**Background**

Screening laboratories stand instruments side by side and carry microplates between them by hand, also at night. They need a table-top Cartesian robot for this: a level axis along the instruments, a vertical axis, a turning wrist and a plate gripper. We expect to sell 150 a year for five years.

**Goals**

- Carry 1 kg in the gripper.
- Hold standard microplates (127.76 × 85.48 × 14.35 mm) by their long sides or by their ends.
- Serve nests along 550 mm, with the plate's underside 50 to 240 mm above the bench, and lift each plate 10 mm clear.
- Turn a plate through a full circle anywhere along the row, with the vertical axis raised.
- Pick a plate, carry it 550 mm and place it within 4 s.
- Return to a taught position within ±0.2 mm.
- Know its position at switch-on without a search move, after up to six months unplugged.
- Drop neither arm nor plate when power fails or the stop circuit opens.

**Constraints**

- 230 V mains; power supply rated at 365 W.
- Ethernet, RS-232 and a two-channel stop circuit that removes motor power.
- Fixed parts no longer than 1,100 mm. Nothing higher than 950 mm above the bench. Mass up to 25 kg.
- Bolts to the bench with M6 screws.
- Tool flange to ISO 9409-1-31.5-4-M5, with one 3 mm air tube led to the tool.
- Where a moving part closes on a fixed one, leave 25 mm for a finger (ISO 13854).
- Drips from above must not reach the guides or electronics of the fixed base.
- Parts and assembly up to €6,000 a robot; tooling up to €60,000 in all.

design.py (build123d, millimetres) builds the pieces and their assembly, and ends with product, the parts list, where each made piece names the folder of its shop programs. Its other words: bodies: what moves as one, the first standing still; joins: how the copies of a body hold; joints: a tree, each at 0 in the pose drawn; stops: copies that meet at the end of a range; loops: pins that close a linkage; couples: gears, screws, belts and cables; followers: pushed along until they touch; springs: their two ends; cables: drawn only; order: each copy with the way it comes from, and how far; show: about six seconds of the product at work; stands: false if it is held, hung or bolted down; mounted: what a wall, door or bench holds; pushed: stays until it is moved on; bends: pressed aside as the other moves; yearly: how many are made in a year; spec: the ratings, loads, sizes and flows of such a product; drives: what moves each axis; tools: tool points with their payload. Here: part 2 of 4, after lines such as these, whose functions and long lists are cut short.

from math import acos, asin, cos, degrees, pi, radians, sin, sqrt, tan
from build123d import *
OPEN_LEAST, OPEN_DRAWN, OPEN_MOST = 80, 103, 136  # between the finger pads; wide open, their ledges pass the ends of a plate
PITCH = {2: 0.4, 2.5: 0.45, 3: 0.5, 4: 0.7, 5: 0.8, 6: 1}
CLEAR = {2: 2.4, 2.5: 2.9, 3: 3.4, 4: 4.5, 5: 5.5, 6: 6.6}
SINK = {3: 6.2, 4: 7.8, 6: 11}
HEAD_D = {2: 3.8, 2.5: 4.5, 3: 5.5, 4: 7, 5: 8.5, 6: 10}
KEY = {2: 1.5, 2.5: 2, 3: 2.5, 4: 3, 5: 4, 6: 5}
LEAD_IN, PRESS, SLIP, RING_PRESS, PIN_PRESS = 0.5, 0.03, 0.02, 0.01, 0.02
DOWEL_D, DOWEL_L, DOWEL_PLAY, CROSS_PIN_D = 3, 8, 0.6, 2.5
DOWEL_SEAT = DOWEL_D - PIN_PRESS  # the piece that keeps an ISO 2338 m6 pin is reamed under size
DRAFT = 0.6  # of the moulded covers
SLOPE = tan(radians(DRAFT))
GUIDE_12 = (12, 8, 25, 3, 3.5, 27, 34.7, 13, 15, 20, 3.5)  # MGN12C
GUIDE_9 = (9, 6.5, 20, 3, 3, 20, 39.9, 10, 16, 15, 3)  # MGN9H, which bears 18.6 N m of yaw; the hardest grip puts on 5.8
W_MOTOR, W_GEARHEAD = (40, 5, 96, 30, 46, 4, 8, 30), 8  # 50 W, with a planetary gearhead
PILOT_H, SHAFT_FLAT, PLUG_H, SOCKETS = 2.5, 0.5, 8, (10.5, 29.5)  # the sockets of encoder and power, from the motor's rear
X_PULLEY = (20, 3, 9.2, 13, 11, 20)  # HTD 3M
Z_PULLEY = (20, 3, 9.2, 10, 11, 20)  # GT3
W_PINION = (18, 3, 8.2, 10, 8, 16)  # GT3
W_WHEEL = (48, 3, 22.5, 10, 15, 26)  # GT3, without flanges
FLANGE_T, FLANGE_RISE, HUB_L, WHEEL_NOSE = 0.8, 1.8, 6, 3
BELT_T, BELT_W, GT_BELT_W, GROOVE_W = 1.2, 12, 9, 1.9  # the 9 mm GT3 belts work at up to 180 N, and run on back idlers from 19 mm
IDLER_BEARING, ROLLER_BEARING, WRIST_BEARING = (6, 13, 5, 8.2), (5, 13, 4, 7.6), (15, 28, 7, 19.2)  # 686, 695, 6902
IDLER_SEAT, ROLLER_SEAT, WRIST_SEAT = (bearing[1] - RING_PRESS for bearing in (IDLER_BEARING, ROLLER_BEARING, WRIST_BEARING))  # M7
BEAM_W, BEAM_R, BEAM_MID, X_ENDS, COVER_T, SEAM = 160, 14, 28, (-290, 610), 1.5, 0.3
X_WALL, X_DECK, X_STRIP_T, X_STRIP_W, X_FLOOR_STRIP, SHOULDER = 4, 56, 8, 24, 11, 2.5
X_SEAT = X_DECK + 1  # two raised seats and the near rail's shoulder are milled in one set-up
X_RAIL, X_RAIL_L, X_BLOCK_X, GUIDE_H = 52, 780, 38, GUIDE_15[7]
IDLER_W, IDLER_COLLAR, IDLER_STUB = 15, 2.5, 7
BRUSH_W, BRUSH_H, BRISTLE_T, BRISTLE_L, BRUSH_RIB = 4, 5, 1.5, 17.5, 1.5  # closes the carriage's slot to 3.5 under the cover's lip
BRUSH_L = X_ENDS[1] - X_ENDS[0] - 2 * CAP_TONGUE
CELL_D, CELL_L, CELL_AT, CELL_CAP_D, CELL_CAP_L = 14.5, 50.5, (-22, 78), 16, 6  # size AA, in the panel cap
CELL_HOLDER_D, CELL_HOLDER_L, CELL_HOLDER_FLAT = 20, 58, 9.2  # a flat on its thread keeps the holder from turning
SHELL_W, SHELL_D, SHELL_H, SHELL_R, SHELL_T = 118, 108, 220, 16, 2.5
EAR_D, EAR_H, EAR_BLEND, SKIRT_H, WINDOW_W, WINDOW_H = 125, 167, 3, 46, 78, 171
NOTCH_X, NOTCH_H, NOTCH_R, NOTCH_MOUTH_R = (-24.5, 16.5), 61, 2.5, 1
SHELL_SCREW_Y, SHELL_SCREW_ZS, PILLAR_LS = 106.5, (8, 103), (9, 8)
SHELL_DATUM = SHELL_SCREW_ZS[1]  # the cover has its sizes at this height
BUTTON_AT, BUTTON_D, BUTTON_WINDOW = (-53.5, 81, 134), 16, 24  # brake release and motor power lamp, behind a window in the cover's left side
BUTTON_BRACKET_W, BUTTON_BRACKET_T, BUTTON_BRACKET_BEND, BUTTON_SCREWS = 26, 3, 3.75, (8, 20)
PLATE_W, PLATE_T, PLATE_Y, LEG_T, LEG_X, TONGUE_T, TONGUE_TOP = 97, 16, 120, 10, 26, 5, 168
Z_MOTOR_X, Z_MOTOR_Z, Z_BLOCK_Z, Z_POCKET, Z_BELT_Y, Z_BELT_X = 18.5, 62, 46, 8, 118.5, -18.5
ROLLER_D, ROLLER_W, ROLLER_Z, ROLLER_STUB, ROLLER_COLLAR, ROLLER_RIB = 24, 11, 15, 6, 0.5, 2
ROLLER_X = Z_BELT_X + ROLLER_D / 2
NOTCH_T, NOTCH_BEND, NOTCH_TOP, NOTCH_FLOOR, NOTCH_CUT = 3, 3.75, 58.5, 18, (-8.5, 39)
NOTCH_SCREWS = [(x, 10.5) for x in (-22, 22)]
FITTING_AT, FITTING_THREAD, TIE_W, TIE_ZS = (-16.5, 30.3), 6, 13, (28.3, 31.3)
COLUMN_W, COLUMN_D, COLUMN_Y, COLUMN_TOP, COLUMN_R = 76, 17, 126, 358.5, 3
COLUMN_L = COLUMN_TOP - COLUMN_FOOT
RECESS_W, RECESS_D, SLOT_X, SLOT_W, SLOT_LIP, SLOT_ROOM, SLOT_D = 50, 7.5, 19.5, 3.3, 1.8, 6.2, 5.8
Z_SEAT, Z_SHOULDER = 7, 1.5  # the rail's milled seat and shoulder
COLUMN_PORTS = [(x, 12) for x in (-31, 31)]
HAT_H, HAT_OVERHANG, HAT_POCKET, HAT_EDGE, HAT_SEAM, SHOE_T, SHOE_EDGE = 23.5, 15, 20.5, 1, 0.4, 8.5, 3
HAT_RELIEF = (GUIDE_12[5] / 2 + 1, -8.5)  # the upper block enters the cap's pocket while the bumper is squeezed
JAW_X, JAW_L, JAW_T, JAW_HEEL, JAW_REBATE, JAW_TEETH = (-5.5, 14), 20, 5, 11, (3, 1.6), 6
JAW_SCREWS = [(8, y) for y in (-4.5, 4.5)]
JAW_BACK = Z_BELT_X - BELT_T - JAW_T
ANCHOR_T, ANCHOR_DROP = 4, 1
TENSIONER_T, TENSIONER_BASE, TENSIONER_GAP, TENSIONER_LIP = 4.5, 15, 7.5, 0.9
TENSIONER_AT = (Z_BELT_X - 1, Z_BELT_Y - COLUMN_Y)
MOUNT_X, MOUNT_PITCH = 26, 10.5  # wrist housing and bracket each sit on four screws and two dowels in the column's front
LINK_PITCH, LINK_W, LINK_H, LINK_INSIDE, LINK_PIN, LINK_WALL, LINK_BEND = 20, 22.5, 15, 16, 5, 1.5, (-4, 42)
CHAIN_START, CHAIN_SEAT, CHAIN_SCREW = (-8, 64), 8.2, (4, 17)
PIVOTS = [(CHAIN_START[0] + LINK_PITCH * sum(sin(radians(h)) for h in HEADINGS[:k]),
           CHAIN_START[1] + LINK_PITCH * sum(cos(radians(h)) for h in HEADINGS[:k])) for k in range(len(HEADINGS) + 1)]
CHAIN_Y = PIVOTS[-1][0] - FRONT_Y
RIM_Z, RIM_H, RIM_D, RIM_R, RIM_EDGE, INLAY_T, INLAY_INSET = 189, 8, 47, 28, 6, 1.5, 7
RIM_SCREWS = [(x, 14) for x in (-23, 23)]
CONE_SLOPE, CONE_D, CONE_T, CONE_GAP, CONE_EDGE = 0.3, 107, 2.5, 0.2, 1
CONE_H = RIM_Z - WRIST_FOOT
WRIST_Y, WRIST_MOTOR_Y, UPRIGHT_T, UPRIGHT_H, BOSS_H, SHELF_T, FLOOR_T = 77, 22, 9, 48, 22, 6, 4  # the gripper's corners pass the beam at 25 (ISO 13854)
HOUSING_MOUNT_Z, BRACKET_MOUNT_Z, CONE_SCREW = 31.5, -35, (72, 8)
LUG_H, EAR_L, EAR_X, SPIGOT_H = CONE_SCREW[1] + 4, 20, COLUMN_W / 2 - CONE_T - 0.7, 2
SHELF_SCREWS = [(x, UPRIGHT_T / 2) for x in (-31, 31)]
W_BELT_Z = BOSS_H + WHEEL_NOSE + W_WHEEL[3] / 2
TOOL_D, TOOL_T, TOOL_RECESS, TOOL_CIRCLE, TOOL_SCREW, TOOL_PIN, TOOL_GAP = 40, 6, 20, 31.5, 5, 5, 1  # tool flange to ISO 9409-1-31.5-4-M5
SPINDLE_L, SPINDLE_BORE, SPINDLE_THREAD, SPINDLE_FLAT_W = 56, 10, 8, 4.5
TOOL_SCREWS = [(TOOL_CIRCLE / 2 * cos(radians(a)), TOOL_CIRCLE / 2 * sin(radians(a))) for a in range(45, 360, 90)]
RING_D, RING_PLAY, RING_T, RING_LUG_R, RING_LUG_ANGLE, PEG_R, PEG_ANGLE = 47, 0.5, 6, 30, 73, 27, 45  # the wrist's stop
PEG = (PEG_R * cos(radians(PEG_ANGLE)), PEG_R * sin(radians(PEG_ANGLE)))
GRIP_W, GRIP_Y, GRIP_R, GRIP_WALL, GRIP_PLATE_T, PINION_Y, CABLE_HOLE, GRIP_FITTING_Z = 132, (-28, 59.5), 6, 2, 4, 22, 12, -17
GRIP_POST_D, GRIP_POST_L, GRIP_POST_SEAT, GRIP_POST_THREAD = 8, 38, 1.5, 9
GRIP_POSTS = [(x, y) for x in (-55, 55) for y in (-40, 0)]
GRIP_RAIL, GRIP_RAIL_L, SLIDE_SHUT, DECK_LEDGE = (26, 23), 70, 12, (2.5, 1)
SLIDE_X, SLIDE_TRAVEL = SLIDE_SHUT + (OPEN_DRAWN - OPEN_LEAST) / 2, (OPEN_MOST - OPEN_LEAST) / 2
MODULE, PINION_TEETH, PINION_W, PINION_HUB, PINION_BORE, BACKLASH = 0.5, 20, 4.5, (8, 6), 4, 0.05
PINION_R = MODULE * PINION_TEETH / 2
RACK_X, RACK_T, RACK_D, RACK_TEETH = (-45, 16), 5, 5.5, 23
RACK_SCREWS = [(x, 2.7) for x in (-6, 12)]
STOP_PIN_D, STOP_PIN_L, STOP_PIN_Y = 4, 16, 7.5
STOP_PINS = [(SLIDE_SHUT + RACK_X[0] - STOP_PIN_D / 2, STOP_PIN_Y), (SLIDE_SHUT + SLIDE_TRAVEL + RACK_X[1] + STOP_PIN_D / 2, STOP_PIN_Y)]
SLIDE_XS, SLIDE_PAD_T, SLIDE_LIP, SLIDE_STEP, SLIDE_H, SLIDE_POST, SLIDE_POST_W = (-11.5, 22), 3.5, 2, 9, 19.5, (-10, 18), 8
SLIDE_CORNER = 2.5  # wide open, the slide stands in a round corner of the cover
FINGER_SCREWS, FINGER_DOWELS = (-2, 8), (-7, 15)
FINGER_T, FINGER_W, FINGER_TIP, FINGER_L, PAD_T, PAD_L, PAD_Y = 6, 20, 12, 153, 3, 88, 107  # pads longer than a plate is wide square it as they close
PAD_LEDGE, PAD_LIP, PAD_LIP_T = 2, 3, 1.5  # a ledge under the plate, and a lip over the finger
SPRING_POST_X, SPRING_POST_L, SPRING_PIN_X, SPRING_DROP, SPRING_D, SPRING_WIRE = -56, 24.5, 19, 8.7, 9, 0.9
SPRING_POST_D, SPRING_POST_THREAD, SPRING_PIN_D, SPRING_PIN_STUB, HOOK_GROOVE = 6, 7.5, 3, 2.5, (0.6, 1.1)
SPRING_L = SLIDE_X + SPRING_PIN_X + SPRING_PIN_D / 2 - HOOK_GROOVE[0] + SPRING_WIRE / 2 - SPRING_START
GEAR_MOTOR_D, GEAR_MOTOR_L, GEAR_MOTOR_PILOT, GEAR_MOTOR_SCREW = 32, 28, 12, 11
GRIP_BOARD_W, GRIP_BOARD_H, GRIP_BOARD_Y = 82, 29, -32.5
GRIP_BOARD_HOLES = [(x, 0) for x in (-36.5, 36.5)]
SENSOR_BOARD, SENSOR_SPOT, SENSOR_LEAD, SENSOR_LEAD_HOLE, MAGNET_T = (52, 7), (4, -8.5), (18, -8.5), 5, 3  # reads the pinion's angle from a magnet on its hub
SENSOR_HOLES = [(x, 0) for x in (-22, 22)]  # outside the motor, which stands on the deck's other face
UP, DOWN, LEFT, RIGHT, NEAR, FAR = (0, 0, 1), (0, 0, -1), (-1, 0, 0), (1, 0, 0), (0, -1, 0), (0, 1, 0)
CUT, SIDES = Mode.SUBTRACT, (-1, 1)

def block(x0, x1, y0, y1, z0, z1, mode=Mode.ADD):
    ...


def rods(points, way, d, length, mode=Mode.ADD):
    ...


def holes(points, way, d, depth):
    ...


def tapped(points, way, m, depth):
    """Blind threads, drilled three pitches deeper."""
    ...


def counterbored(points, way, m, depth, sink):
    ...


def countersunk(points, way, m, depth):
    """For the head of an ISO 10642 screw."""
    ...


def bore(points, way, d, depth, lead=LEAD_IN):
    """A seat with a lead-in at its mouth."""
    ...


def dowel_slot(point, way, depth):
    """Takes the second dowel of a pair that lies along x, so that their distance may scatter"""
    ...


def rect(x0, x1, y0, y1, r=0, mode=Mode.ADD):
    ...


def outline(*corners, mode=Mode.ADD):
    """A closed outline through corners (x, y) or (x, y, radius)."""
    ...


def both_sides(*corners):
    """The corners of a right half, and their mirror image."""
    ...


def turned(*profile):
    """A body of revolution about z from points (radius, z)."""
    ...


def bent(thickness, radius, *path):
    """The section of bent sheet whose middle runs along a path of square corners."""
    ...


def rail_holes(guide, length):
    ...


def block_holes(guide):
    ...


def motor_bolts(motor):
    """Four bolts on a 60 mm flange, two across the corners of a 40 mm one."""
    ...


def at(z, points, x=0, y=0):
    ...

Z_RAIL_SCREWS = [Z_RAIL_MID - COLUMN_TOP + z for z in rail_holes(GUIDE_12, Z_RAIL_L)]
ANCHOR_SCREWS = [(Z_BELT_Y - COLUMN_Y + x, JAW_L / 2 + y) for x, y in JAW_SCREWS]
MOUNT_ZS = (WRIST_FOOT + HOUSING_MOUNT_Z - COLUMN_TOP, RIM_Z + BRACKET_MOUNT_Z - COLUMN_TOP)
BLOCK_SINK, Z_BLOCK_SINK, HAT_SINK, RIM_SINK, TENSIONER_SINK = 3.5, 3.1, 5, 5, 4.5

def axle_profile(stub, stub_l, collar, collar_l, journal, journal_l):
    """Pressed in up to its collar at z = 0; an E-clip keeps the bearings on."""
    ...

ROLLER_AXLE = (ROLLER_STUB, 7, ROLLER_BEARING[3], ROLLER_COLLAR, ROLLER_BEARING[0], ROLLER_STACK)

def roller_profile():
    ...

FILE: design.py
def make_roller():
    """Back idler of the Z belt; a rib between its two ball bearings locates it both ways"""
    with BuildPart() as roller:
        turned(*roller_profile())
    return roller.part


def make_roller_axle():
    with BuildPart() as axle:
        turned(*axle_profile(*ROLLER_AXLE))
    return axle.part


NOTCH_Y = CHAIN_START[0] + CHAIN_SEAT
NOTCH_SPAN = PLATE_Y - PLATE_T - NOTCH_Y
NOTCH_PATH = ((NOTCH_T / 2, NOTCH_TOP - NOTCH_FLOOR), (NOTCH_T / 2, NOTCH_T / 2), (NOTCH_SPAN - NOTCH_T / 2, NOTCH_T / 2), (NOTCH_SPAN - NOTCH_T / 2, -14))


def make_notch_plate():
    """Holds the chain's fixed end and the air fitting; the origin is under its face."""
    (left, right), (neck, cut) = (NOTCH_X[0] + 0.5, NOTCH_X[1] - 0.5), NOTCH_CUT
    with BuildPart() as plate:
        with BuildSketch(Plane.YZ):
            bent(NOTCH_T, NOTCH_BEND, *NOTCH_PATH)
        extrude(amount=28, both=True)
        with BuildSketch(Plane.XZ.offset(-12)):  # the face, with a corner cut away for the cables
            rect(-30, 30, -1, 60)
            outline((left, -1), (neck, -1), (neck, cut - NOTCH_FLOOR, 2), (right, cut - NOTCH_FLOOR, 3), (right, NOTCH_TOP - NOTCH_FLOOR, 3), (left, NOTCH_TOP - NOTCH_FLOOR, 3), mode=CUT)
        extrude(amount=12, mode=CUT)
        block(neck, 30, 12, 24, 0, NOTCH_T, CUT)
        block(-30, left, 12, 24, 0, NOTCH_T, CUT)
        holes([(FITTING_AT[0], 0, FITTING_AT[1] - NOTCH_FLOOR)], FAR, FITTING_THREAD + 0.2, NOTCH_T)
        holes([(side * CHAIN_SCREW[0], 0, CHAIN_START[1] - CHAIN_SCREW[1] - NOTCH_FLOOR) for side in SIDES], FAR, 3, NOTCH_T)
        holes([(x, NOTCH_SPAN, z - NOTCH_FLOOR) for x, z in NOTCH_SCREWS], NEAR, CLEAR[3], NOTCH_T)
    return plate.part


BUTTON_REACH, BUTTON_RISE = -BUTTON_AT[0] - BUTTON_BRACKET_T / 2, PLATE_Y - PLATE_T - BUTTON_AT[1]
BUTTON_PATH = ((BUTTON_SCREWS[0] - 5, BUTTON_BRACKET_T / 2), (BUTTON_REACH, BUTTON_BRACKET_T / 2), (BUTTON_REACH, BUTTON_RISE + BUTTON_BRACKET_W / 2))


def make_button_bracket():
    """Holds the brake button on the Z plate, so that no lead goes to the cover"""
    with BuildPart() as bracket:
        with BuildSketch(Plane.YZ):
            bent(BUTTON_BRACKET_T, BUTTON_BRACKET_BEND, *BUTTON_PATH)
        extrude(amount=BUTTON_BRACKET_W / 2, both=True)
        holes([(0, y, 0) for y in BUTTON_SCREWS], UP, CLEAR[3], BUTTON_BRACKET_T)
        holes([(0, -BUTTON_AT[0], BUTTON_RISE)], NEAR, BUTTON_D + 0.3, BUTTON_BRACKET_T)
    return bracket.part


def shell_side(z):
    return SHELL_W / 2 + (SHELL_DATUM - z) * SLOPE


def shell_body(inset):
    """The tall hood, and the lower step whose ears flank the column. Inside and outside have the same draft, for an even wall"""
    foot = -2 * SKIRT_H
    more = (SHELL_DATUM - foot) * SLOPE - inset
    with BuildPart(mode=Mode.PRIVATE) as body:
        for rear, front, top in (((SHELL_DATUM - NOTCH_H) * SLOPE, SHELL_D, SHELL_H), (SHELL_D / 3, EAR_D, EAR_H)):
            with BuildPart() as box:
                with BuildSketch(Plane.XY.offset(foot)):
                    rect(-SHELL_W / 2 - more, SHELL_W / 2 + more, rear - more, front + more)
                extrude(amount=top - inset - foot, taper=DRAFT)
                fillet([e for e in box.edges() if e.center().Z > foot + 1], SHELL_R - inset)
        crease = body.edges().filter_by(Axis.X).sort_by_distance((0, SHELL_D - SHELL_R, EAR_H))[0]
        fillet(crease, EAR_BLEND + inset)  # runs out into both sides
    return body.part


def under_shell():
    """All that lies under the cover's lower edge; two skirts go down the beam's far side"""
    foot, wide, edge = -3 * SKIRT_H, 2 * SHELL_W, BEAM_MID + BEAM_W / 2 + 2
    with BuildPart(mode=Mode.PRIVATE) as under:
        with BuildSketch(Plane.YZ):
            outline((-wide, foot), (wide, foot), (wide, -SKIRT_H), (edge + 2.5, -SKIRT_H), (edge, 0), (-wide, 0))
        extrude(amount=wide, both=True)
    return under.part


def shell_moulding():
    with BuildPart(mode=Mode.PRIVATE) as shell:
        add(shell_body(0))
        add(shell_body(SHELL_T), mode=CUT)
        add(under_shell(), mode=CUT)
        with BuildSketch(Plane.XZ.offset(-10)):  # notch for the cables
            half = (NOTCH_X[1] - NOTCH_X[0]) / 2
            with Locations((sum(NOTCH_X) / 2, 0)):
                outline(*both_sides((half + 5, -5), (half + 5, 0), (half + NOTCH_H * SLOPE, 0, NOTCH_MOUTH_R), (half, NOTCH_H, NOTCH_R)))
        extrude(amount=SHELL_R + 14, mode=CUT)
        with BuildSketch(Plane.XZ.offset(-EAR_D - 4)):  # window for the column
            outline(*both_sides((WINDOW_W / 2 + (WINDOW_H + 2 * SKIRT_H) * SLOPE, -2 * SKIRT_H), (WINDOW_W / 2, WINDOW_H, 1)))
        extrude(amount=SHELL_R + 14, mode=CUT)
    return shell.part


def make_carriage_cover():
    with BuildPart() as cover:
        add(shell_moulding())
        holes([(-SHELL_W, SHELL_SCREW_Y, z) for z in SHELL_SCREW_ZS], RIGHT, CLEAR[3], 2 * SHELL_W)
        holes([BUTTON_AT], LEFT, BUTTON_WINDOW, SHELL_R)
    return cover.part


# ---- Column ----

def column_section(stock=0):
    """Behind, a recess with the rail's seat and a track for the belt's tensioner; in front, two nut slots for accessories."""
    half, rail, track = COLUMN_W / 2, GUIDE_12[0] / 2, Z_BELT_X + TENSIONER_T + 0.3
    with BuildSketch() as section:
        outline(*both_sides((RECESS_W / 2, RECESS_D, 1), (RECESS_W / 2, 0, 0.5), (half, 0, 1.5), (half, COLUMN_D, COLUMN_R)))
        rect(-rail - 0.5, rail, Z_SEAT - stock, RECESS_D)
        rect(rail - stock, rail + 2.5, Z_SEAT - Z_SHOULDER, RECESS_D)
        rect(track, track + 1.5, RECESS_D - 3, RECESS_D)
        for side in SIDES:
            x = side * SLOT_X
            rect(x - SLOT_W / 2, x + SLOT_W / 2, COLUMN_D - SLOT_D, COLUMN_D, 0, CUT)
            rect(x - SLOT_ROOM / 2, x + SLOT_ROOM / 2, COLUMN_D - SLOT_D, COLUMN_D - SLOT_LIP, 0.5, CUT)
            rect(side * 4.5, side * 14, RECESS_D + 2, COLUMN_D - 2, 1, CUT)  # voids
            rect(side * (RECESS_W / 2 + 2), side * (half - 2), 2, 6, 1, CUT)
    return section.sketch


def mount_screws(y, z):
    return [(a * MOUNT_X, y, z + b * MOUNT_PITCH) for a in SIDES for b in SIDES]


def mount_dowels(y, z):
    return [(side * MOUNT_X, y, z) for side in SIDES]


def make_column():
    """Travels with the wrist; the origin is the top of its rear face."""
    with BuildPart() as column:
        extrude(column_section(), amount=COLUMN_L, dir=DOWN)
        tapped([(0, Z_SEAT, z) for z in Z_RAIL_SCREWS], FAR, 3, 6)
        for z in MOUNT_ZS:
            tapped(mount_screws(COLUMN_D, z), NEAR, 3, 6.5)
            holes(mount_dowels(COLUMN_D, z), NEAR, DOWEL_SEAT, DOWEL_L / 2 + 1)
        tapped(at(0, COLUMN_PORTS), DOWN, 3, 9)
        tapped(at(-COLUMN_L, COLUMN_PORTS), UP, 3, 9)
    return column.part


def column_end():
    outline(*both_sides((COLUMN_W / 2, -HAT_OVERHANG, 1.5), (COLUMN_W / 2, COLUMN_D, COLUMN_R)))


def make_column_cap():
    """Overhangs the column to anchor the belt; the nut slots run on through it."""
    with BuildPart() as cap:
        with BuildSketch():
            column_end()
        extrude(amount=HAT_H)
        fillet(cap.faces().sort_by(Axis.Z)[-1].edges(), HAT_EDGE)
        chamfer(cap.faces().sort_by(Axis.Z)[0].edges(), HAT_SEAM)
        for side in SIDES:
            block(side * SLOT_X - SLOT_W / 2, side * SLOT_X + SLOT_W / 2, COLUMN_D - SLOT_D, COLUMN_D, 0, HAT_H, CUT)
        with BuildSketch():
            bay, rear = Z_BELT_X + ANCHOR_T + 3.2, 1.5 - HAT_OVERHANG
            outline((JAW_BACK, rear, 3.2), (bay, rear, 3.2), (bay, HAT_RELIEF[1], 1), (*HAT_RELIEF, 3.2), (HAT_RELIEF[0], -2.8, 1),
                    (-JAW_BACK, -2.8, 3.2), (-JAW_BACK, 9.8, 3.2), (JAW_BACK, 9.8, 3.2))
        extrude(amount=HAT_POCKET, mode=CUT)
        counterbored(at(HAT_H, COLUMN_PORTS), DOWN, 3, HAT_H, HAT_SINK)
        counterbored([(-COLUMN_W / 2, y, z) for y, z in ANCHOR_SCREWS], RIGHT, 3, COLUMN_W / 2 + JAW_BACK, BLOCK_SINK)
    return cap.part


def make_column_foot():
    """Takes the pull of the belt's tensioner and meets the lower bumper; the edge that rises past the beam is round"""
    with BuildPart() as foot:
        with BuildSketch():
            column_end()
        extrude(amount=-SHOE_T)
        with BuildSketch(Plane.YZ):
            outline((-HAT_OVERHANG, -SHOE_T), (COLUMN_D, -SHOE_T), (COLUMN_D, 0), (-HAT_OVERHANG, 0, SHOE_EDGE))
        extrude(amount=COLUMN_W, both=True, mode=Mode.INTERSECT)
        counterbored(at(-SHOE_T, COLUMN_PORTS), UP, 3, SHOE_T, BLOCK_SINK)
        counterbored(at(-SHOE_T, [TENSIONER_AT]), UP, 4, SHOE_T, TENSIONER_SINK)
    return foot.part


def make_belt_jaw():
    """Six grooves take the belt's teeth; two screws beside the belt draw the jaw shut over its heel. The tops of its teeth lie on z = 0"""
    (free, far), half, (rebate, depth) = JAW_X, JAW_L / 2, JAW_REBATE
    with BuildPart() as jaw:
        block(free, far, -half, half, -JAW_T, 0)
        block(JAW_HEEL, far, -half, half, 0, BELT_T)
        block(free, free + rebate, -half, half, -JAW_T, depth - JAW_T, CUT)  # clears the round corner of the cap's pocket
        with BuildSketch(), Locations((-1, 0)), GridLocations(0, Z_PULLEY[1], 1, JAW_TEETH):
            SlotOverall(GT_BELT_W + 4, GROOVE_W)
        extrude(amount=-BELT_T, mode=CUT)
        countersunk(at(-JAW_T, JAW_SCREWS), UP, 3, JAW_T)
    return jaw.part


def make_belt_anchor():
    """Backs the upper end of the Z belt; two screws through the cap's side draw it against the jaw."""
    with BuildPart() as anchor:
        with BuildSketch():
            rect(*JAW_X, -JAW_L / 2 - ANCHOR_DROP, JAW_L / 2, 2)
        extrude(amount=ANCHOR_T)
        holes(at(0, JAW_SCREWS), UP, 3, ANCHOR_T)
    return anchor.part


def make_belt_tensioner():
    """Backs the lower end of the Z belt, between two lips, and slides in the column's track; a screw in line with the belt draws it toward the foot, and a nut locks the screw"""
    foot = -JAW_L / 2 - TENSIONER_BASE
    with BuildPart() as tensioner:
        block(*JAW_X, foot, JAW_L / 2, 0, TENSIONER_T)
        block(*JAW_X, foot, -JAW_L / 2 - 0.5, JAW_BACK - Z_BELT_X, 0)
        for outer, inner in ((JAW_X[0], -GT_BELT_W / 2 - 0.1), (JAW_HEEL - 0.5, GT_BELT_W / 2 + 0.1)):
            block(outer, inner, foot, JAW_L / 2, -TENSIONER_LIP, 0)
        holes(at(TENSIONER_T, JAW_SCREWS), DOWN, 3, TENSIONER_T + TENSIONER_LIP)
        tapped([(0, foot, TENSIONER_AT[0] - Z_BELT_X)], FAR, 4, 11)
    return tensioner.part


# ---- Wrist: each piece has y = 0 on the column's front or on the spindle's axis ----

def rim_outline(inset):
    half = COLUMN_W / 2 - inset
    outline(*both_sides((half, 0), (half, RIM_D - inset, RIM_R - inset)))


def make_wrist_housing():
    """Floor of the wrist with the bearing boss, and an upright for the column and the motor"""
    half = COLUMN_W / 2 - CONE_T - (CONE_SCREW[0] + 4) * SLOPE
    with BuildPart() as housing:
        with BuildSketch():
            outline(*both_sides((half, 0), (half, CONE_D - CONE_T - 0.4, RIM_R - CONE_T + 1)))
        extrude(amount=FLOOR_T)
        with BuildSketch():
            with Locations((0, WRIST_Y)):
                Circle(18)
            rect(-6, 6, 0, WRIST_Y)
            rect(-half, half, 0, UPRIGHT_T)
            fillet([v for v in vertices() if abs(v.X) < 7 and UPRIGHT_T - 1 < v.Y < WRIST_Y], 6.5)
        extrude(amount=BOSS_H)
        block(-half, half, 0, UPRIGHT_T, 0, UPRIGHT_H)
        for side in SIDES:  # lugs for the cover's screws
            block(side * half, side * (half - 8), CONE_SCREW[0] - 4, CONE_SCREW[0] + 4, 0, LUG_H)
            holes([(side * half, *CONE_SCREW)], (-side, 0, 0), 3, 8)
        holes(at(0, [PEG], 0, WRIST_Y), UP, 3, FLOOR_T)
        holes([(0, WRIST_Y, 0)], UP, WRIST_BEARING[1] - 3, BOSS_H)
        bore([(0, WRIST_Y, 0)], UP, WRIST_SEAT, WRIST_BEARING[2])
        bore([(0, WRIST_Y, BOSS_H)], DOWN, WRIST_SEAT, WRIST_BEARING[2])
        holes(mount_screws(0, HOUSING_MOUNT_Z), FAR, CLEAR[3], UPRIGHT_T)
        first, second = mount_dowels(0, HOUSING_MOUNT_Z)
        holes([first], FAR, DOWEL_D, UPRIGHT_T)
        dowel_slot(second, FAR, UPRIGHT_T)
        tapped(at(UPRIGHT_H, SHELF_SCREWS), DOWN, 4, 10)
    return housing.part


def make_wrist_motor_plate():
    """Slides in its slots to tension the belt"""
    with BuildPart() as plate:
        with BuildSketch():
            outline(*both_sides((35, 1, 2), (35, 14, 3), (21, 24, 6), (21, WRIST_MOTOR_Y + 21, 3)))
            for x, y in SHELF_SCREWS:
                with Locations((x, y + 1)):
                    SlotCenterToCenter(2, CLEAR[4], rotation=90, mode=CUT)
        extrude(amount=SHELF_T)
        bore([(0, WRIST_MOTOR_Y, SHELF_T)], DOWN, W_MOTOR[3], SHELF_T)
        holes(at(0, motor_bolts(W_MOTOR), 0, WRIST_MOTOR_Y), UP, W_MOTOR[5], SHELF_T)
    return plate.part

def make_wrist_bracket():
    """Holds the chain's moving end and, on two ears that also centre the cover, the rim"""
    face = CHAIN_Y - CHAIN_SEAT
    with BuildPart() as bracket:
        with BuildSketch(Plane.XZ):
            outline(*both_sides((EAR_X, -51, 3), (EAR_X, 0)))
        extrude(amount=-face)
        for side in SIDES:
            block(side * 15, side * EAR_X, 0, EAR_L, -13, 0)
        holes(mount_screws(0, BRACKET_MOUNT_Z), FAR, CLEAR[3], face)
        first, second = mount_dowels(0, BRACKET_MOUNT_Z)
        holes([first], FAR, DOWEL_D, face)
        dowel_slot(second, FAR, face)
        holes([(side * CHAIN_SCREW[0], 0, PIVOTS[-1][1] - CHAIN_SCREW[1] - RIM_Z) for side in SIDES], FAR, 3, face)
        holes(at(0, RIM_SCREWS), DOWN, 3, 13)
    return bracket.part


def chain_opening():
    rect(-LINK_W / 2 - 1, LINK_W / 2 + 1, CHAIN_Y - CHAIN_SEAT - 0.8, CHAIN_Y + LINK_H / 2 + 1, 2.1, CUT)


def make_wrist_rim():
    """Brushed rim with a rounded edge and a recess for the white top."""
    with BuildPart() as rim:
        with BuildSketch():
            rim_outline(0)
        extrude(amount=RIM_H)
        fillet([e for e in rim.faces().sort_by(Axis.Z)[-1].edges() if e.center().Y > 1], RIM_EDGE)
        with BuildSketch(Plane.XY.offset(RIM_H)):
            rim_outline(INLAY_INSET)
        extrude(amount=-INLAY_T, mode=CUT)
        with BuildSketch():
            rect(-COLUMN_W, COLUMN_W, -1, RIM_D + 1)
            chain_opening()
        extrude(amount=RIM_H, mode=Mode.INTERSECT)
        counterbored(at(RIM_H, RIM_SCREWS), DOWN, 3, RIM_H, RIM_SINK)
    return rim.part


def make_wrist_top():
    with BuildPart() as top:
        with BuildSketch():
            rim_outline(INLAY_INSET + 0.2)
            chain_opening()
        extrude(amount=INLAY_T)
        holes(at(0, RIM_SCREWS), UP, SINK[3], INLAY_T)
    return top.part


def cone_body(inset):
    """The front leans out from the rim, then runs straight down."""
    half, lean = COLUMN_W / 2 - inset, inset * sqrt(1 + CONE_SLOPE ** 2)
    front, knee, far = CONE_D - inset, (CONE_D - inset - RIM_D + lean) / CONE_SLOPE, CONE_D + 10
    with BuildPart(mode=Mode.PRIVATE) as body:
        with BuildSketch(Plane.YZ):
            outline((-40, -CONE_H - 20), (front, -CONE_H - 20), (front, -knee, 200 - inset), (RIM_D - lean - 20 * CONE_SLOPE, 20), (-40, 20))
        extrude(amount=COLUMN_W, both=True)
        with BuildSketch():
            outline(*both_sides((half + 50 * SLOPE, -50), (half - far * SLOPE, far)))
        extrude(amount=2 * CONE_H, both=True, mode=Mode.INTERSECT)
        fillet([e for e in body.edges() if abs(e.center().X) > 1 and min(v.Y for v in e.vertices()) > 0], RIM_R - inset)
        with BuildSketch(Plane.YZ):
            outline((CONE_GAP, -CONE_H), (far, far * SLOPE - CONE_H), (far, -far * SLOPE - CONE_GAP), (CONE_GAP, -CONE_GAP))
        extrude(amount=COLUMN_W, both=True, mode=Mode.INTERSECT)
        if not inset:  # a round shoulder under the rim
            fillet([e for e in body.faces().sort_by(Axis.Z)[-1].edges() if e.center().Y > 1], CONE_EDGE)
    return body.part


def make_wrist_cover():
    """The origin is under the rim."""
    with BuildPart() as cover:
        add(cone_body(0))
        add(cone_body(CONE_T), mode=CUT)
        holes([(-COLUMN_W / 2, CONE_SCREW[0], CONE_SCREW[1] - CONE_H)], RIGHT, CLEAR[3], COLUMN_W)
    return cover.part


def spindle_profile():
    r, flange, collar, inside, recess = (WRIST_BEARING[0] - 0.01) / 2, TOOL_D / 2, TOOL_T + TOOL_GAP, SPINDLE_BORE / 2, TOOL_RECESS / 2
    return [(inside + 0.5, SPINDLE_L), (r - 0.8, SPINDLE_L), (r, SPINDLE_L - 0.8), (r, collar), (9.5, collar), (9.5, TOOL_T), (flange, TOOL_T), (flange, 0.5), (flange - 0.5, 0),
            (recess + 0.5, 0), (recess, 0.5), (recess, 3), (inside, 3), (inside, SPINDLE_L - 0.5)]


SPINDLE_FLAT_Z = TOOL_T + TOOL_GAP + W_BELT_Z + W_WHEEL[3] / 2 + FLANGE_T + HUB_L / 2


def make_spindle():
    """Hollow, with the tool flange below, a flat for the pulley and M15 x 1 for the lock nut"""
    with BuildPart() as spindle:
        turned(*spindle_profile())
        block(WRIST_BEARING[0] / 2 - SHAFT_FLAT, 10, -5, 5, SPINDLE_FLAT_Z - SPINDLE_FLAT_W / 2, SPINDLE_FLAT_Z + SPINDLE_FLAT_W / 2, CUT)
        holes(at(0, TOOL_SCREWS), UP, TOOL_SCREW, TOOL_T)
        holes([(0, -TOOL_CIRCLE / 2, 0)], UP, TOOL_PIN, TOOL_T)
    return spindle.part


BEARING_SPACER = (WRIST_BEARING[0] + 0.1, 19, BOSS_H - 2 * WRIST_BEARING[2] - 0.05)


def make_bearing_spacer():
    """A little shorter than the shoulder between the outer rings, so that the lock nut takes up the bearings' play"""
    inside, outside, length = BEARING_SPACER
    with BuildPart() as spacer:
        rods([(0, 0, 0)], UP, outside, length)
        holes([(0, 0, 0)], UP, inside, length)
    return spacer.part


def make_stop_ring():
    """Floats round the tool flange; its lug ends up between a screw head on the gripper and one under the wrist, 5 degrees past the range"""
    with BuildPart() as stop:
        with BuildSketch():
            Circle(RING_LUG_R)
            outline((0, 0), *[(-TOOL_D, side * TOOL_D * tan(radians(RING_LUG_ANGLE / 2))) for side in SIDES], mode=Mode.INTERSECT)
            Circle(RING_D / 2)
            Circle((TOOL_D + RING_PLAY) / 2, mode=CUT)
        extrude(amount=RING_T)
    return stop.part


# ---- Gripper ----

def grip_outline(inset, shift=0):
    rect(inset - GRIP_W / 2, GRIP_W / 2 - inset, GRIP_Y[0] + inset + shift, GRIP_Y[1] - inset + shift, GRIP_R - inset)


def post_seats(points, way):
    holes(points, way, CLEAR[3], GRIP_PLATE_T)
    holes(points, way, GRIP_POST_D, GRIP_POST_SEAT)


def gripper_post_profile():
    r = (GRIP_POST_D - SLIP) / 2
    return [(0, GRIP_POST_L), (r - 0.4, GRIP_POST_L), (r, GRIP_POST_L - 0.4), (r, 0.4), (r - 0.4, 0), (0, 0)]


def make_gripper_post():
    """Its ends sit in bored seats, and so locate the deck under the plate"""
    with BuildPart() as post:
        turned(*gripper_post_profile())
        tapped([(0, 0, 0)], UP, 3, GRIP_POST_THREAD)
        tapped([(0, 0, GRIP_POST_L)], DOWN, 3, GRIP_POST_THREAD)
    return post.part


def make_gripper_plate():
    """Coupling that stays on the tool flange, located by spigot and dowel; the closed gripper hangs under it on four screws from above"""
    with BuildPart() as plate:
        with BuildSketch():
            grip_outline(GRIP_WALL + 0.3)
        extrude(amount=-GRIP_PLATE_T)
        rods([(0, 0, 0)], UP, TOOL_RECESS - SLIP, SPIGOT_H)
        chamfer(plate.faces().sort_by(Axis.Z)[-1].edges(), 0.3)
        holes([(0, 0, SPIGOT_H)], DOWN, CABLE_HOLE, SPIGOT_H + GRIP_PLATE_T)
        holes(at(0, TOOL_SCREWS), DOWN, CLEAR[TOOL_SCREW], GRIP_PLATE_T)
        holes([(0, -TOOL_CIRCLE / 2, 0)], DOWN, TOOL_PIN - PIN_PRESS, GRIP_PLATE_T)
        post_seats(at(-GRIP_PLATE_T, GRIP_POSTS, 0, PINION_Y), UP)
        holes(at(0, [PEG]), DOWN, 3, GRIP_PLATE_T)
    return plate.part


GRIP_RAIL_SCREWS = [(side * (GRIP_RAIL[0] + x), side * GRIP_RAIL[1]) for side in SIDES for x in rail_holes(GUIDE_9, GRIP_RAIL_L)]
SPRING_POSTS = [(side * SPRING_POST_X, side * GRIP_RAIL[1]) for side in (1, -1)]
GEAR_MOTOR_SCREWS = [(side * GEAR_MOTOR_SCREW, 0) for side in SIDES]
DECK_DROP = 2 * (GRIP_PLATE_T - GRIP_POST_SEAT) + GRIP_POST_L


def make_gripper_deck():
    """Motor and board stand on it; the rails hang under it against two shoulders, and two pins end the racks' travel"""
    (x, y), (width, height) = GRIP_RAIL, DECK_LEDGE
    with BuildPart() as deck:
        with BuildSketch():
            grip_outline(GRIP_WALL + 0.8, -PINION_Y)
            rect(-28, 28, -43, -33, 4.5, CUT)
        extrude(amount=GRIP_PLATE_T)
        for side in SIDES:
            block(side * (x - GRIP_RAIL_L / 2), side * (x + GRIP_RAIL_L / 2), side * (y + GUIDE_9[0] / 2), side * (y + GUIDE_9[0] / 2 + width), -height, 0)
        bore([(0, 0, GRIP_PLATE_T)], DOWN, GEAR_MOTOR_PILOT, GRIP_PLATE_T, 0.3)
        holes(at(0, GEAR_MOTOR_SCREWS), UP, CLEAR[2.5], GRIP_PLATE_T)
        holes(at(0, GRIP_RAIL_SCREWS) + at(0, GRIP_BOARD_HOLES, 0, GRIP_BOARD_Y) + at(0, SENSOR_HOLES, *SENSOR_SPOT), UP, 3, GRIP_PLATE_T)
        holes(at(0, [SENSOR_LEAD]), UP, SENSOR_LEAD_HOLE, GRIP_PLATE_T)
        holes(at(0, STOP_PINS), UP, STOP_PIN_D - PIN_PRESS, GRIP_PLATE_T)
        holes(at(0, SPRING_POSTS), UP, CLEAR[3], GRIP_PLATE_T)
        post_seats(at(GRIP_PLATE_T, GRIP_POSTS), DOWN)
    return deck.part


def gripper_tub(inset=0):
    with BuildPart(mode=Mode.PRIVATE) as tub:
        with BuildSketch():
            grip_outline(inset)
        extrude(amount=DECK_DROP + SPRING_POST_L + GRIP_WALL - inset, dir=DOWN, taper=DRAFT)
        fillet(tub.faces().sort_by(Axis.Z)[0].edges(), 3 - inset)
    return tub.part


def gripper_moulding():
    floor = DECK_DROP + SPRING_POST_L
    with BuildPart(mode=Mode.PRIVATE) as cover:
        add(gripper_tub())
        add(gripper_tub(GRIP_WALL), mode=CUT)
        with BuildSketch(Plane.XY.offset(-floor)):
            with Locations((0, PINION_Y)):
                RectangleRounded(2 * (SLIDE_SHUT + SLIDE_TRAVEL + SLIDE_POST[1] + 1.5), SLIDE_POST_W + 1.6, 1)
        extrude(amount=-GRIP_WALL, mode=CUT)
        holes(at(-floor, SPRING_POSTS, 0, PINION_Y), DOWN, CLEAR[3], GRIP_WALL)
    return cover.part


def make_gripper_cover():
    """Tub with a slot for the fingers' posts, and the air line's outlet in its rear wall"""
    with BuildPart() as cover:
        add(gripper_moulding())
        holes([(0, 0, GRIP_FITTING_Z)], NEAR, FITTING_THREAD + 0.2, -GRIP_Y[0])
    return cover.part


def tooth_gap():
    """One gap of the pinion, about +x, between involute flanks of 20 degrees."""
    base, root, tip = PINION_R * cos(radians(20)), PINION_R - 1.25 * MODULE, PINION_R + MODULE + 0.1
    roll = lambda r: sqrt(max((r / base) ** 2 - 1, 0)) - acos(min(base / r, 1))
    half = lambda r: (pi * MODULE / 2 + BACKLASH) / 2 / PINION_R + roll(r) - roll(PINION_R)
    flank = [(r * cos(half(r)), r * sin(half(r))) for r in (root, base, (base + PINION_R) / 2, PINION_R, (PINION_R + tip) / 2, tip)]
    with BuildSketch(mode=Mode.PRIVATE) as gap:
        with BuildLine():
            for side in SIDES:
                Line(*[(x, side * y) for x, y in flank[:2]])
                Spline(*[(x, side * y) for x, y in flank[1:]])
            for x, y in (flank[0], flank[-1]):
                Line((x, -y), (x, y))
        make_face()
    return gap.sketch


def make_pinion():
    """Module 0.5, with a set screw in its hub"""
    with BuildPart() as pinion:
        with BuildSketch():
            Circle(PINION_R + MODULE)
            gap = tooth_gap()
            with PolarLocations(0, PINION_TEETH):
                add(gap, mode=CUT)
        extrude(amount=-PINION_W)
        rods([(0, 0, 0)], UP, *PINION_HUB)
        holes([(0, 0, -PINION_W)], UP, PINION_BORE, PINION_W + PINION_HUB[1])
        holes([(0, 0, PINION_HUB[1] / 2)], RIGHT, 2, PINION_HUB[0])
    return pinion.part


RACK_GAPS = [-SLIDE_X + (k - 12.5) * pi * MODULE for k in range(RACK_TEETH)]


def rack_blank():
    with BuildPart() as blank:
        block(*RACK_X, -MODULE, RACK_D, -RACK_T, 0)
        holes(at(0, RACK_SCREWS), DOWN, 2, RACK_T)
    return blank.part


def make_rack():
    """The pitch line is y = 0, and the teeth point to -y"""
    flank, half = tan(radians(20)), pi * MODULE / 4 + BACKLASH / 2
    with BuildPart() as rack:
        add(rack_blank())
        with BuildSketch(), Locations(*[(x, 0) for x in RACK_GAPS]):
            outline(*both_sides((half + MODULE * flank, -MODULE), (half - 1.25 * MODULE * flank, 1.25 * MODULE)))
        extrude(amount=-RACK_T, mode=CUT)
    return rack.part


RACK_Y = PINION_R - GRIP_RAIL[1]


def make_finger_slide():
    """A pad with a lip for the block's side, a step whose shoulder backs the rack, and a post for the finger; the origin is on the block's face"""
    centre, edge, side = -GRIP_RAIL[1], RACK_Y + RACK_D, GUIDE_9[5] / 2
    with BuildPart() as slide:
        block(*SLIDE_XS, edge, side + 1, -SLIDE_PAD_T, 0)
        fillet(slide.edges().filter_by(Axis.Z).group_by(Axis.X)[-1].sort_by(Axis.Y)[-1], SLIDE_CORNER)
        block(*SLIDE_XS, edge, -side, 0, SLIDE_LIP)
        with BuildSketch():  # web, with room for the heads of the block's screws
            rect(*SLIDE_XS, edge, -SPRING_D / 2 - 0.7)
            for x, y in block_holes(GUIDE_9):
                rect(x - 3.2 - 3 * (x < 0), x + 3.2, y - 3.2, y + 8, 3.1, CUT)
        extrude(amount=-SLIDE_STEP)
        block(*SLIDE_XS, centre - SLIDE_POST_W / 2, edge + 1, -SLIDE_STEP, -RACK_T)
        with BuildSketch(Plane.XY.offset(-SLIDE_STEP)):
            rect(*SLIDE_POST, centre - SLIDE_POST_W / 2, centre + SLIDE_POST_W / 2, 1.5)
        extrude(amount=SLIDE_STEP - SLIDE_H)
        holes(at(0, block_holes(GUIDE_9)), DOWN, CLEAR[3], SLIDE_PAD_T)
        holes(at(0, RACK_SCREWS, 0, RACK_Y), DOWN, CLEAR[2], SLIDE_STEP)
        holes([(SPRING_PIN_X, 0, 0)], DOWN, SPRING_PIN_STUB, SLIDE_PAD_T)
        tapped([(x, centre, -SLIDE_H) for x in FINGER_SCREWS], UP, 4, 7.5)
        holes([(x, centre, -SLIDE_H) for x in FINGER_DOWELS], UP, DOWEL_SEAT, DOWEL_L / 2 + 1)
    return slide.part


FINGER_FACE = OPEN_LEAST / 2 + PAD_T - SLIDE_SHUT


def make_finger():
    """Flat, so that the second is the first turned over; it grips an SBS microplate of 127.76 x 85.48 by its sides"""
    outer, inner, half = FINGER_FACE + FINGER_W, SLIDE_POST[0] - 1, FINGER_W / 2
    with BuildPart() as finger:
        with BuildSketch():
            outline((inner, -half, 2), (outer, -half, 12), (outer, 40, 60), (FINGER_FACE + FINGER_TIP, FINGER_L, 4), (FINGER_FACE, FINGER_L, 1), (FINGER_FACE, half, 10), (inner, half, 2))
        extrude(amount=FINGER_T / 2, both=True)
        holes([(x, 0, FINGER_T / 2) for x in FINGER_SCREWS], DOWN, CLEAR[4], FINGER_T)
        first, second = [(x, 0, FINGER_T / 2) for x in FINGER_DOWELS]
        holes([first], DOWN, DOWEL_D, FINGER_T)
        dowel_slot(second, DOWN, FINGER_T)
    return finger.part


def pad_section():
    """x = 0 is the finger's face. The ledge has a ramp, to slip under the plate's flange."""
    half, tip = FINGER_T / 2, -PAD_T - PAD_LEDGE
    ledge, top = PAD_LIP_T - half, half + PAD_LIP_T
    with BuildSketch() as section:
        outline((0, -half), (0, half), (PAD_LIP, half), (PAD_LIP, top, 0.5), (-PAD_T, top, 0.5), (-PAD_T, ledge), (tip + 0.4, ledge), (tip, ledge - 0.4), (tip, -half))
    return section.sketch


def make_finger_pad():
    """Rubber profile of 85 Shore A. The plate rests on its ledge, so that its weight doesn't hang on friction when a stop leaves only the springs to grip"""
    with BuildPart() as pad:
        extrude(pad_section(), amount=PAD_L / 2, both=True)
    return pad.part


def grooved(d, z):
    """Points of a groove for a spring's hook, downward."""
    floor, half = d / 2 - HOOK_GROOVE[0], HOOK_GROOVE[1] / 2
    return [(d / 2, z + half), (floor, z + half), (floor, z - half), (d / 2, z - half)]


def spring_post_profile():
    r = SPRING_POST_D / 2
    return [(0, 0), (r, 0), *grooved(SPRING_POST_D, -GUIDE_9[7] - SPRING_DROP), (r, -SPRING_POST_L), (0, -SPRING_POST_L)]


def make_spring_post():
    """Holds a spring's fixed end and the gripper's cover"""
    with BuildPart() as post:
        turned(*spring_post_profile())
        holes([(0, 0, 0)], DOWN, 3 - PITCH[3], SPRING_POST_L)
        holes([(0, 0, 0)], DOWN, 3, SPRING_POST_THREAD)
        holes([(0, 0, -SPRING_POST_L)], UP, 3, SPRING_POST_THREAD)
    return post.part


def spring_pin_profile():
    r, s, z = SPRING_PIN_D / 2, (SPRING_PIN_STUB + PRESS) / 2, SLIDE_PAD_T - SPRING_DROP
    return [(0, 3.5), (s - 0.3, 3.5), (s, 3.2), (s, 0), (r, 0), *grooved(SPRING_PIN_D, z), (r, z - 2), (0, z - 2)]


def make_spring_pin():
    with BuildPart() as pin:
        turned(*spring_pin_profile())
    return pin.part


def make_grip_spring():
    """Draws the fingers shut when the power fails. Its length runs from hook to hook, round the post and the pin"""
    hook, bore_d = (SPRING_D - SPRING_WIRE) / 2, SPRING_D - 2 * SPRING_WIRE
    with BuildPart() as spring:
        rods([(0, 0, 2 * hook - 1)], UP, SPRING_D, SPRING_L - 4 * hook + 2)
        holes([(0, 0, 0)], UP, bore_d, SPRING_L)
        with BuildSketch(Plane.XZ):
            for z, way in ((hook, 1), (SPRING_L - hook, -1)):
                with Locations((0, z + way * hook / 2)):
                    SlotCenterToCenter(hook, SPRING_D - 0.1, rotation=90)
                    SlotCenterToCenter(hook, bore_d, rotation=90, mode=CUT)
            rect(-SPRING_D, SPRING_D, 0, SPRING_L, 0, Mode.INTERSECT)
        extrude(amount=SPRING_WIRE / 2, both=True)
    return spring.part


# ---- Bought parts ----

def hex_socket(key, top, depth):
    with BuildSketch(Plane.XY.offset(top), mode=Mode.PRIVATE) as socket:
        RegularPolygon(key / 2, 6, major_radius=False)
    extrude(socket.sketch, amount=-depth, mode=CUT)


def thread_size(name):
    m, length = name.split("M")[-1].split("x")
    return float(m), float(length)


def make_screw(name):
    """ISO 4762 cap, ISO 7380 button, ISO 10642 countersunk and ISO 4026 set screws."""
    m, length = thread_size(name)
    r, head = m / 2, HEAD_D[m] / 2
    shank = [(0, -length), (0.77 * r, -length), (r, 0.12 * m - length)]
    top, key, crown = {"ISO4762": ([(r, 0), (head, 0), (head, 0.9 * m), (0.91 * head, m)], KEY[m], m),
                       "ISO7380": ([(r, 0), (0.95 * m, 0), (0.95 * m, 0.08 * m), (0.72 * m, 0.38 * m), (0.4 * m, 0.55 * m)], 0.65 * m, 0.55 * m),
                       "ISO10642": ([(r, -0.62 * m), (1.12 * m, 0)], 0.65 * m, 0),
                       "ISO4026": ([(r, 0)], m / 2, 0)}[name.split()[0]]
    with BuildPart() as screw:
        turned(*shank, *top, (0, crown))
        hex_socket(key, crown, 0.4 * m)
    return screw.part


def ring(inside, outside, height):
    with BuildPart() as part:
        rods([(0, 0, 0)], UP, outside, height)
        holes([(0, 0, 0)], UP, inside, height)
    return part.part


def inner_ring(bearing):
    return ring(bearing[0], bearing[3], bearing[2])


def outer_ring(bearing):
    return ring(bearing[3] + 0.4, bearing[1], bearing[2])


def make_insert():
    with BuildPart() as insert:
        rods([(0, 0, 0)], DOWN, 4, 4)
        holes([(0, 0, 0)], DOWN, 3, 4)
    return insert.part


def make_dowel(d, length):
    with BuildPart() as dowel:
        rods([(0, 0, 0)], UP, d, length)
        chamfer(dowel.edges().filter_by(GeomType.CIRCLE), d / 10)
    return dowel.part


def make_e_clip(groove, outside, thickness):
    with BuildPart() as clip:
        add(ring(groove, outside, thickness))
        block(0, outside, -0.42 * groove, 0.42 * groove, 0, thickness, CUT)
    return clip.part


def hexagon(across, hole, height):
    with BuildPart() as part:
        with BuildSketch():
            RegularPolygon(across / 2, 6, major_radius=False)
            Circle(hole / 2, mode=CUT)
        extrude(amount=height)
    return part.part


def make_pillar(length):
    """Hexagon pillar with an M3 stud below z = 0 and a thread in its nose."""
    with BuildPart() as pillar:
        add(hexagon(5, 1, length - 0.4))
        rods([(0, 0, length)], DOWN, 4.6, length)
        rods([(0, 0, 0)], DOWN, 3, 6)
        holes([(0, 0, length)], DOWN, 3, length - 1.5)
    return pillar.part


def rail_section(guide, play=0):
    width, height = guide[:2]
    rect(-width / 2 - play, width / 2 + play, 0, height + play)
    with Locations(*[(side * (width / 2 + play), 0.7 * height) for side in SIDES]):
        Rectangle(0.15 * width, 0.2 * height - 2 * play, mode=CUT)


def make_rail(guide, length):
    """Runs along x, with its seat on z = 0."""
    with BuildPart() as rail:
        with BuildSketch(Plane.YZ):
            rail_section(guide)
        extrude(amount=length / 2, both=True)
        spots = [(x, 0, guide[1]) for x in rail_holes(guide, length)]
        holes(spots, DOWN, CLEAR[guide[3]], guide[1])
        holes(spots, DOWN, HEAD_D[guide[3]] + 0.4, guide[1] - guide[4])
    return rail.part


def make_guide_block(guide):
    """Steel body between two ball returns; the origin lies on the rail's seat."""
    width, length, height = guide[5:8]
    with BuildPart() as slider:
        block(-0.34 * length, 0.34 * length, -width / 2, width / 2, height / 4, height)
        block(-length / 2, length / 2, 0.3 - width / 2, width / 2 - 0.3, height / 4, height - 0.4)
        with BuildSketch(Plane.YZ):
            rail_section(guide, SLIP)
        extrude(amount=length, both=True, mode=CUT)
        holes(at(height, block_holes(guide)), DOWN, guide[3], guide[10] + 0.3)
    return slider.part


def make_stator(motor):
    """Flange on z = 0, body and encoder behind it, plugs toward +x."""
    size, flange, length, pilot, circle, m, shaft = motor[:7]
    corners = [(a * circle / sqrt(8), b * circle / sqrt(8)) for a in SIDES for b in SIDES]
    with BuildPart() as stator:
        with BuildSketch():
            RectangleRounded(size, size, 4)
        extrude(amount=18 - length)
        rods([(0, 0, 0)], DOWN, size - 4, length)
        rods([(0, 0, 0)], UP, pilot - SLIP, PILOT_H)
        for z in SOCKETS:
            block(0, size / 2 + PLUG_H, -7, 7, z - length - 5.5, z - length + 5.5)
        for x, y in corners:  # reliefs for the bolts
            holes([(x, y, -flange)], DOWN, HEAD_D[m] + 1.5, length)
            block(x, 2 * x, 0.72 * y, 2 * y, -length, -flange, CUT)
            block(0.72 * x, 2 * x, y, 2 * y, -length, -flange, CUT)
        holes(at(0, corners), DOWN, CLEAR[m], flange)
        holes([(0, 0, PILOT_H)], DOWN, shaft + 0.04, length - 8)
        holes([(0, 0, -10)], DOWN, size / 2 + 0.6, length - 34)
    return stator.part


def make_rotor(motor, pin_z):
    """The shaft has a flat for the set screw, and a cross hole for the pulley's pin."""
    size, _, length, _, _, _, shaft, reach = motor
    with BuildPart() as rotor:
        rods([(0, 0, reach)], DOWN, shaft - SLIP, reach + length - 11)
        rods([(0, 0, -10.05)], DOWN, size / 2, length - 34.1)
        block(shaft / 2 - SHAFT_FLAT, shaft, -shaft, shaft, PILOT_H + 0.5, reach, CUT)
        holes([(0, -shaft, pin_z)], FAR, CROSS_PIN_D, 2 * shaft)
    return rotor.part


def hub_z(pulley):
    return -pulley[3] / 2 - FLANGE_T - HUB_L / 2


def toothed_rim(pulley):
    teeth, pitch, r, width = pulley[:4]
    with BuildSketch(mode=Mode.PRIVATE) as rim:
        Circle(r)
        with PolarLocations(r - 0.09 * pitch, teeth):
            Circle(0.3 * pitch, mode=CUT)
    extrude(rim.sketch, amount=width / 2, both=True)


def make_pulley(pulley, nose=0):
    """Timing pulley with two flanges and a cross hole, or with a nose for a bearing; the origin is the middle of the teeth, the hub lies below."""
    _, _, r, width, hole, hub = pulley
    with BuildPart() as part:
        toothed_rim(pulley)
        rods([(0, 0, -width / 2)], DOWN, hub, FLANGE_T + HUB_L)
        if nose:
            rods([(0, 0, width / 2)], UP, 19, nose)
        else:
            for side in SIDES:
                rods([(0, 0, side * width / 2)], (0, 0, side), 2 * (r + FLANGE_RISE), FLANGE_T)
            holes([(0, -hub, hub_z(pulley))], FAR, CROSS_PIN_D, 2 * hub)
        holes([(0, 0, 20)], DOWN, hole, 40)
        holes([(0, 0, hub_z(pulley))], RIGHT, 3, hub)
    return part.part


def make_cross_pin(length):
    """Slotted spring pin, as it sits in its hole; the origin is its middle."""
    r = CROSS_PIN_D / 2
    with BuildPart() as pin:
        turned(*[(x, side * z) for side in SIDES for x, z in ((r, length / 2 - 0.5), (r - 0.25, length / 2), (r - 0.5, length / 2))[::-side]])
        block(0, r, -0.15, 0.15, -length, length, CUT)
    return pin.part


def make_idler():
    """Toothed and flanged like the X pulley, with seats for two ball bearings"""
    with BuildPart() as idler:
        toothed_rim(X_PULLEY)
        for side in SIDES:
            rods([(0, 0, side * X_PULLEY[3] / 2)], (0, 0, side), 2 * (X_PULLEY[2] + FLANGE_RISE), (IDLER_W - X_PULLEY[3]) / 2)
            bore([(0, 0, side * IDLER_W / 2)], (0, 0, -side), IDLER_SEAT, IDLER_BEARING[2], 0.3)
        holes([(0, 0, -IDLER_W / 2)], UP, IDLER_BEARING[1] - 2, IDLER_W)
    return idler.part


def belt_teeth(x0, x1, y, way):
    """Teeth of 3 mm pitch on a straight run."""
    root, tip, xs = y - way * BELT_T / 2, y + way * BELT_T, range(3 * round(x0 / 3), round(x1), 3)
    outline((xs[0] - 0.9, root), *[p for x in xs for p in ((x - 0.9, y), (x - 0.6, tip), (x + 0.6, tip), (x + 0.9, y))], (xs[-1] + 0.9, root))


def make_long_belt(drive, idler):
    r, (low, high) = X_PULLEY[2], sorted((drive, idler))
    with BuildPart() as belt:
        with BuildSketch(Plane.XZ):
            with Locations(((low + high) / 2, 0)):
                SlotCenterToCenter(high - low, 2 * (r + BELT_T))
                SlotCenterToCenter(high - low, 2 * r, mode=CUT)
            belt_teeth(low + 9, high - 8, -r, 1)
        extrude(amount=BELT_W / 2, both=True)
    return belt.part


# From the middle of the upper jaw to that of the lower: a whole number of teeth
Z_BELT_RUN = Z_PULLEY[1] * round((COLUMN_L - TENSIONER_GAP - TENSIONER_BASE) / Z_PULLEY[1])


def make_z_belt():
    """The straight run from jaw to jaw, unpierced; the origin is on its back, in the middle of the upper jaw."""
    end = Z_PULLEY[1] * JAW_TEETH / 2
    with BuildPart() as belt:
        with BuildSketch(Plane((0, 0, end - Z_PULLEY[1] / 2), x_dir=DOWN, z_dir=NEAR)):
            rect(-Z_PULLEY[1] / 2, Z_BELT_RUN + 2 * end - Z_PULLEY[1] / 2, -BELT_T, 0)
            belt_teeth(0, Z_BELT_RUN + 2 * end, -BELT_T, -1)
        extrude(amount=GT_BELT_W / 2, both=True)
    return belt.part


def make_z_belt_wrap():
    """The same belt where it turns in between the rollers and round the pulley, which stays with the head"""
    span = Vector(Z_MOTOR_X - ROLLER_X, -ROLLER_Z)
    slope = asin((ROLLER_D / 2 + BELT_T + Z_PULLEY[2]) / span.length) + asin(span.Y / span.length)
    with BuildPart() as wrap:
        with BuildSketch(Plane.XZ):
            with BuildLine():
                for roller, pulley in ((ROLLER_D / 2, Z_PULLEY[2] + BELT_T), (ROLLER_D / 2 + BELT_T, Z_PULLEY[2])):
                    leaves, meets = (ROLLER_X + roller * sin(slope), ROLLER_Z - roller * cos(slope)), (Z_MOTOR_X - pulley * sin(slope), pulley * cos(slope))
                    ThreePointArc(meets, (Z_MOTOR_X + pulley, 0), (meets[0], -meets[1]))
                    for side in SIDES:
                        ThreePointArc((ROLLER_X - roller, side * ROLLER_Z), (ROLLER_X, side * (ROLLER_Z - roller)), (leaves[0], side * leaves[1]))
                        Line((leaves[0], side * leaves[1]), (meets[0], side * meets[1]))
                for side in SIDES:
                    Line((Z_BELT_X, side * ROLLER_Z), (Z_BELT_X - BELT_T, side * ROLLER_Z))
            make_face()
            rect(Z_BELT_X + 0.1, PLATE_W, -ROLLER_D, ROLLER_D, 0, Mode.INTERSECT)
        extrude(amount=GT_BELT_W / 2, both=True)
    return wrap.part


def make_wrist_belt():
    span = WRIST_Y - WRIST_MOTOR_Y
    s = (W_WHEEL[2] - W_PINION[2]) / span
    with BuildPart() as belt:
        with BuildSketch():
            for more, mode in ((BELT_T, Mode.ADD), (0, CUT)):
                big, small, c = W_WHEEL[2] + more, W_PINION[2] + more, sqrt(1 - s * s)
                with BuildLine():
                    ThreePointArc((big * c, -big * s), (0, big), (-big * c, -big * s))
                    ThreePointArc((small * c, -span - small * s), (0, -span - small), (-small * c, -span - small * s))
                    for side in SIDES:
                        Line((side * big * c, -big * s), (side * small * c, -span - small * s))
                make_face(mode=mode)
        extrude(amount=GT_BELT_W / 2, both=True)
    return belt.part


def make_bumper(sizes):
    d, height, m, stud = sizes
    with BuildPart() as bumper:
        turned((0, -stud), (m / 2, -stud), (m / 2, 0), (d / 2, 0), (d / 2, height, 1), (0, height))
    return bumper.part


def make_brush_back():
    """Runs along x, with the bristles crimped in its top."""
    with BuildPart() as back:
        with BuildSketch(Plane.YZ):
            rect(-BRUSH_W / 2, BRUSH_W / 2, 0, BRUSH_H, 0.8)
        extrude(amount=BRUSH_L / 2, both=True)
        block(1 - BRUSH_L / 2, BRUSH_L / 2 - 1, -BRISTLE_T / 2, BRISTLE_T / 2, 1, BRUSH_H, CUT)
    return back.part

def make_bristles():
    half, wing = BRUSH_L / 2 - 1, -sum(X_ENDS) / 2
    with BuildPart() as bristles:
        block(-half, half, -BRISTLE_T / 2, BRISTLE_T / 2, 1, BRUSH_H + BRISTLE_L)
        block(wing - PLATE_W / 2 - 2.5, wing + PLATE_W / 2 + 2.5, -BRISTLE_T, BRISTLE_T, X_SEAT + GUIDE_H - X_DECK - 0.2, BRUSH_H + BRISTLE_L, CUT)
    return bristles.part


CELL_FLOOR = 2 - CELL_CAP_L - CELL_L


def make_cell_holder():
    """Panel holder, closed at its far end; z = 0 bears on the panel."""
    r, mouth, inside = CELL_HOLDER_D / 2, CELL_CAP_D / 2, CELL_D / 2 + 0.25
    with BuildPart() as holder:
        turned((mouth, 2), (r + 2, 2, 0.5), (r + 2, 0), (r, 0), (r, -10), (r - 1, -10), (r - 1, -CELL_HOLDER_L, 1), (0, -CELL_HOLDER_L),
               (0, CELL_FLOOR), (inside, CELL_FLOOR), (inside, -CELL_CAP_L), (mouth, -CELL_CAP_L))
        block(CELL_HOLDER_FLAT, r, -r, r, -10, 0, CUT)
    return holder.part


def make_cell_cap():
    """Screws into the holder, and has a slot for a coin."""
    with BuildPart() as cap:
        turned((0, -CELL_CAP_L), (CELL_CAP_D / 2, -CELL_CAP_L), (CELL_CAP_D / 2, 0), (CELL_HOLDER_D / 2, 0), (CELL_HOLDER_D / 2, 4, 1), (0, 4))
        block(-CELL_HOLDER_D, CELL_HOLDER_D, -1, 1, 2, 4, CUT)
    return cap.part


def make_cell():
    with BuildPart() as cell:
        turned((0, 0), (CELL_D / 2, 0, 0.5), (CELL_D / 2, CELL_L - 1.5, 0.5), (2.5, CELL_L - 1.5), (2.5, CELL_L), (0, CELL_L))
    return cell.part


def make_button():
    """Flush push button with a ring lamp and a socket for its lead; z = 0 bears on the panel."""
    r = BUTTON_D / 2
    with BuildPart() as button:
        turned((0, 1.5), (5, 1.5), (5, 1.2), (6.5, 1.2), (6.5, 1.5), (r, 1.5), (r + 1, 0.7), (r + 1, 0), (r, 0), (r, -12), (r - 1, -12), (r - 1, -26), (0, -26))
    return button.part
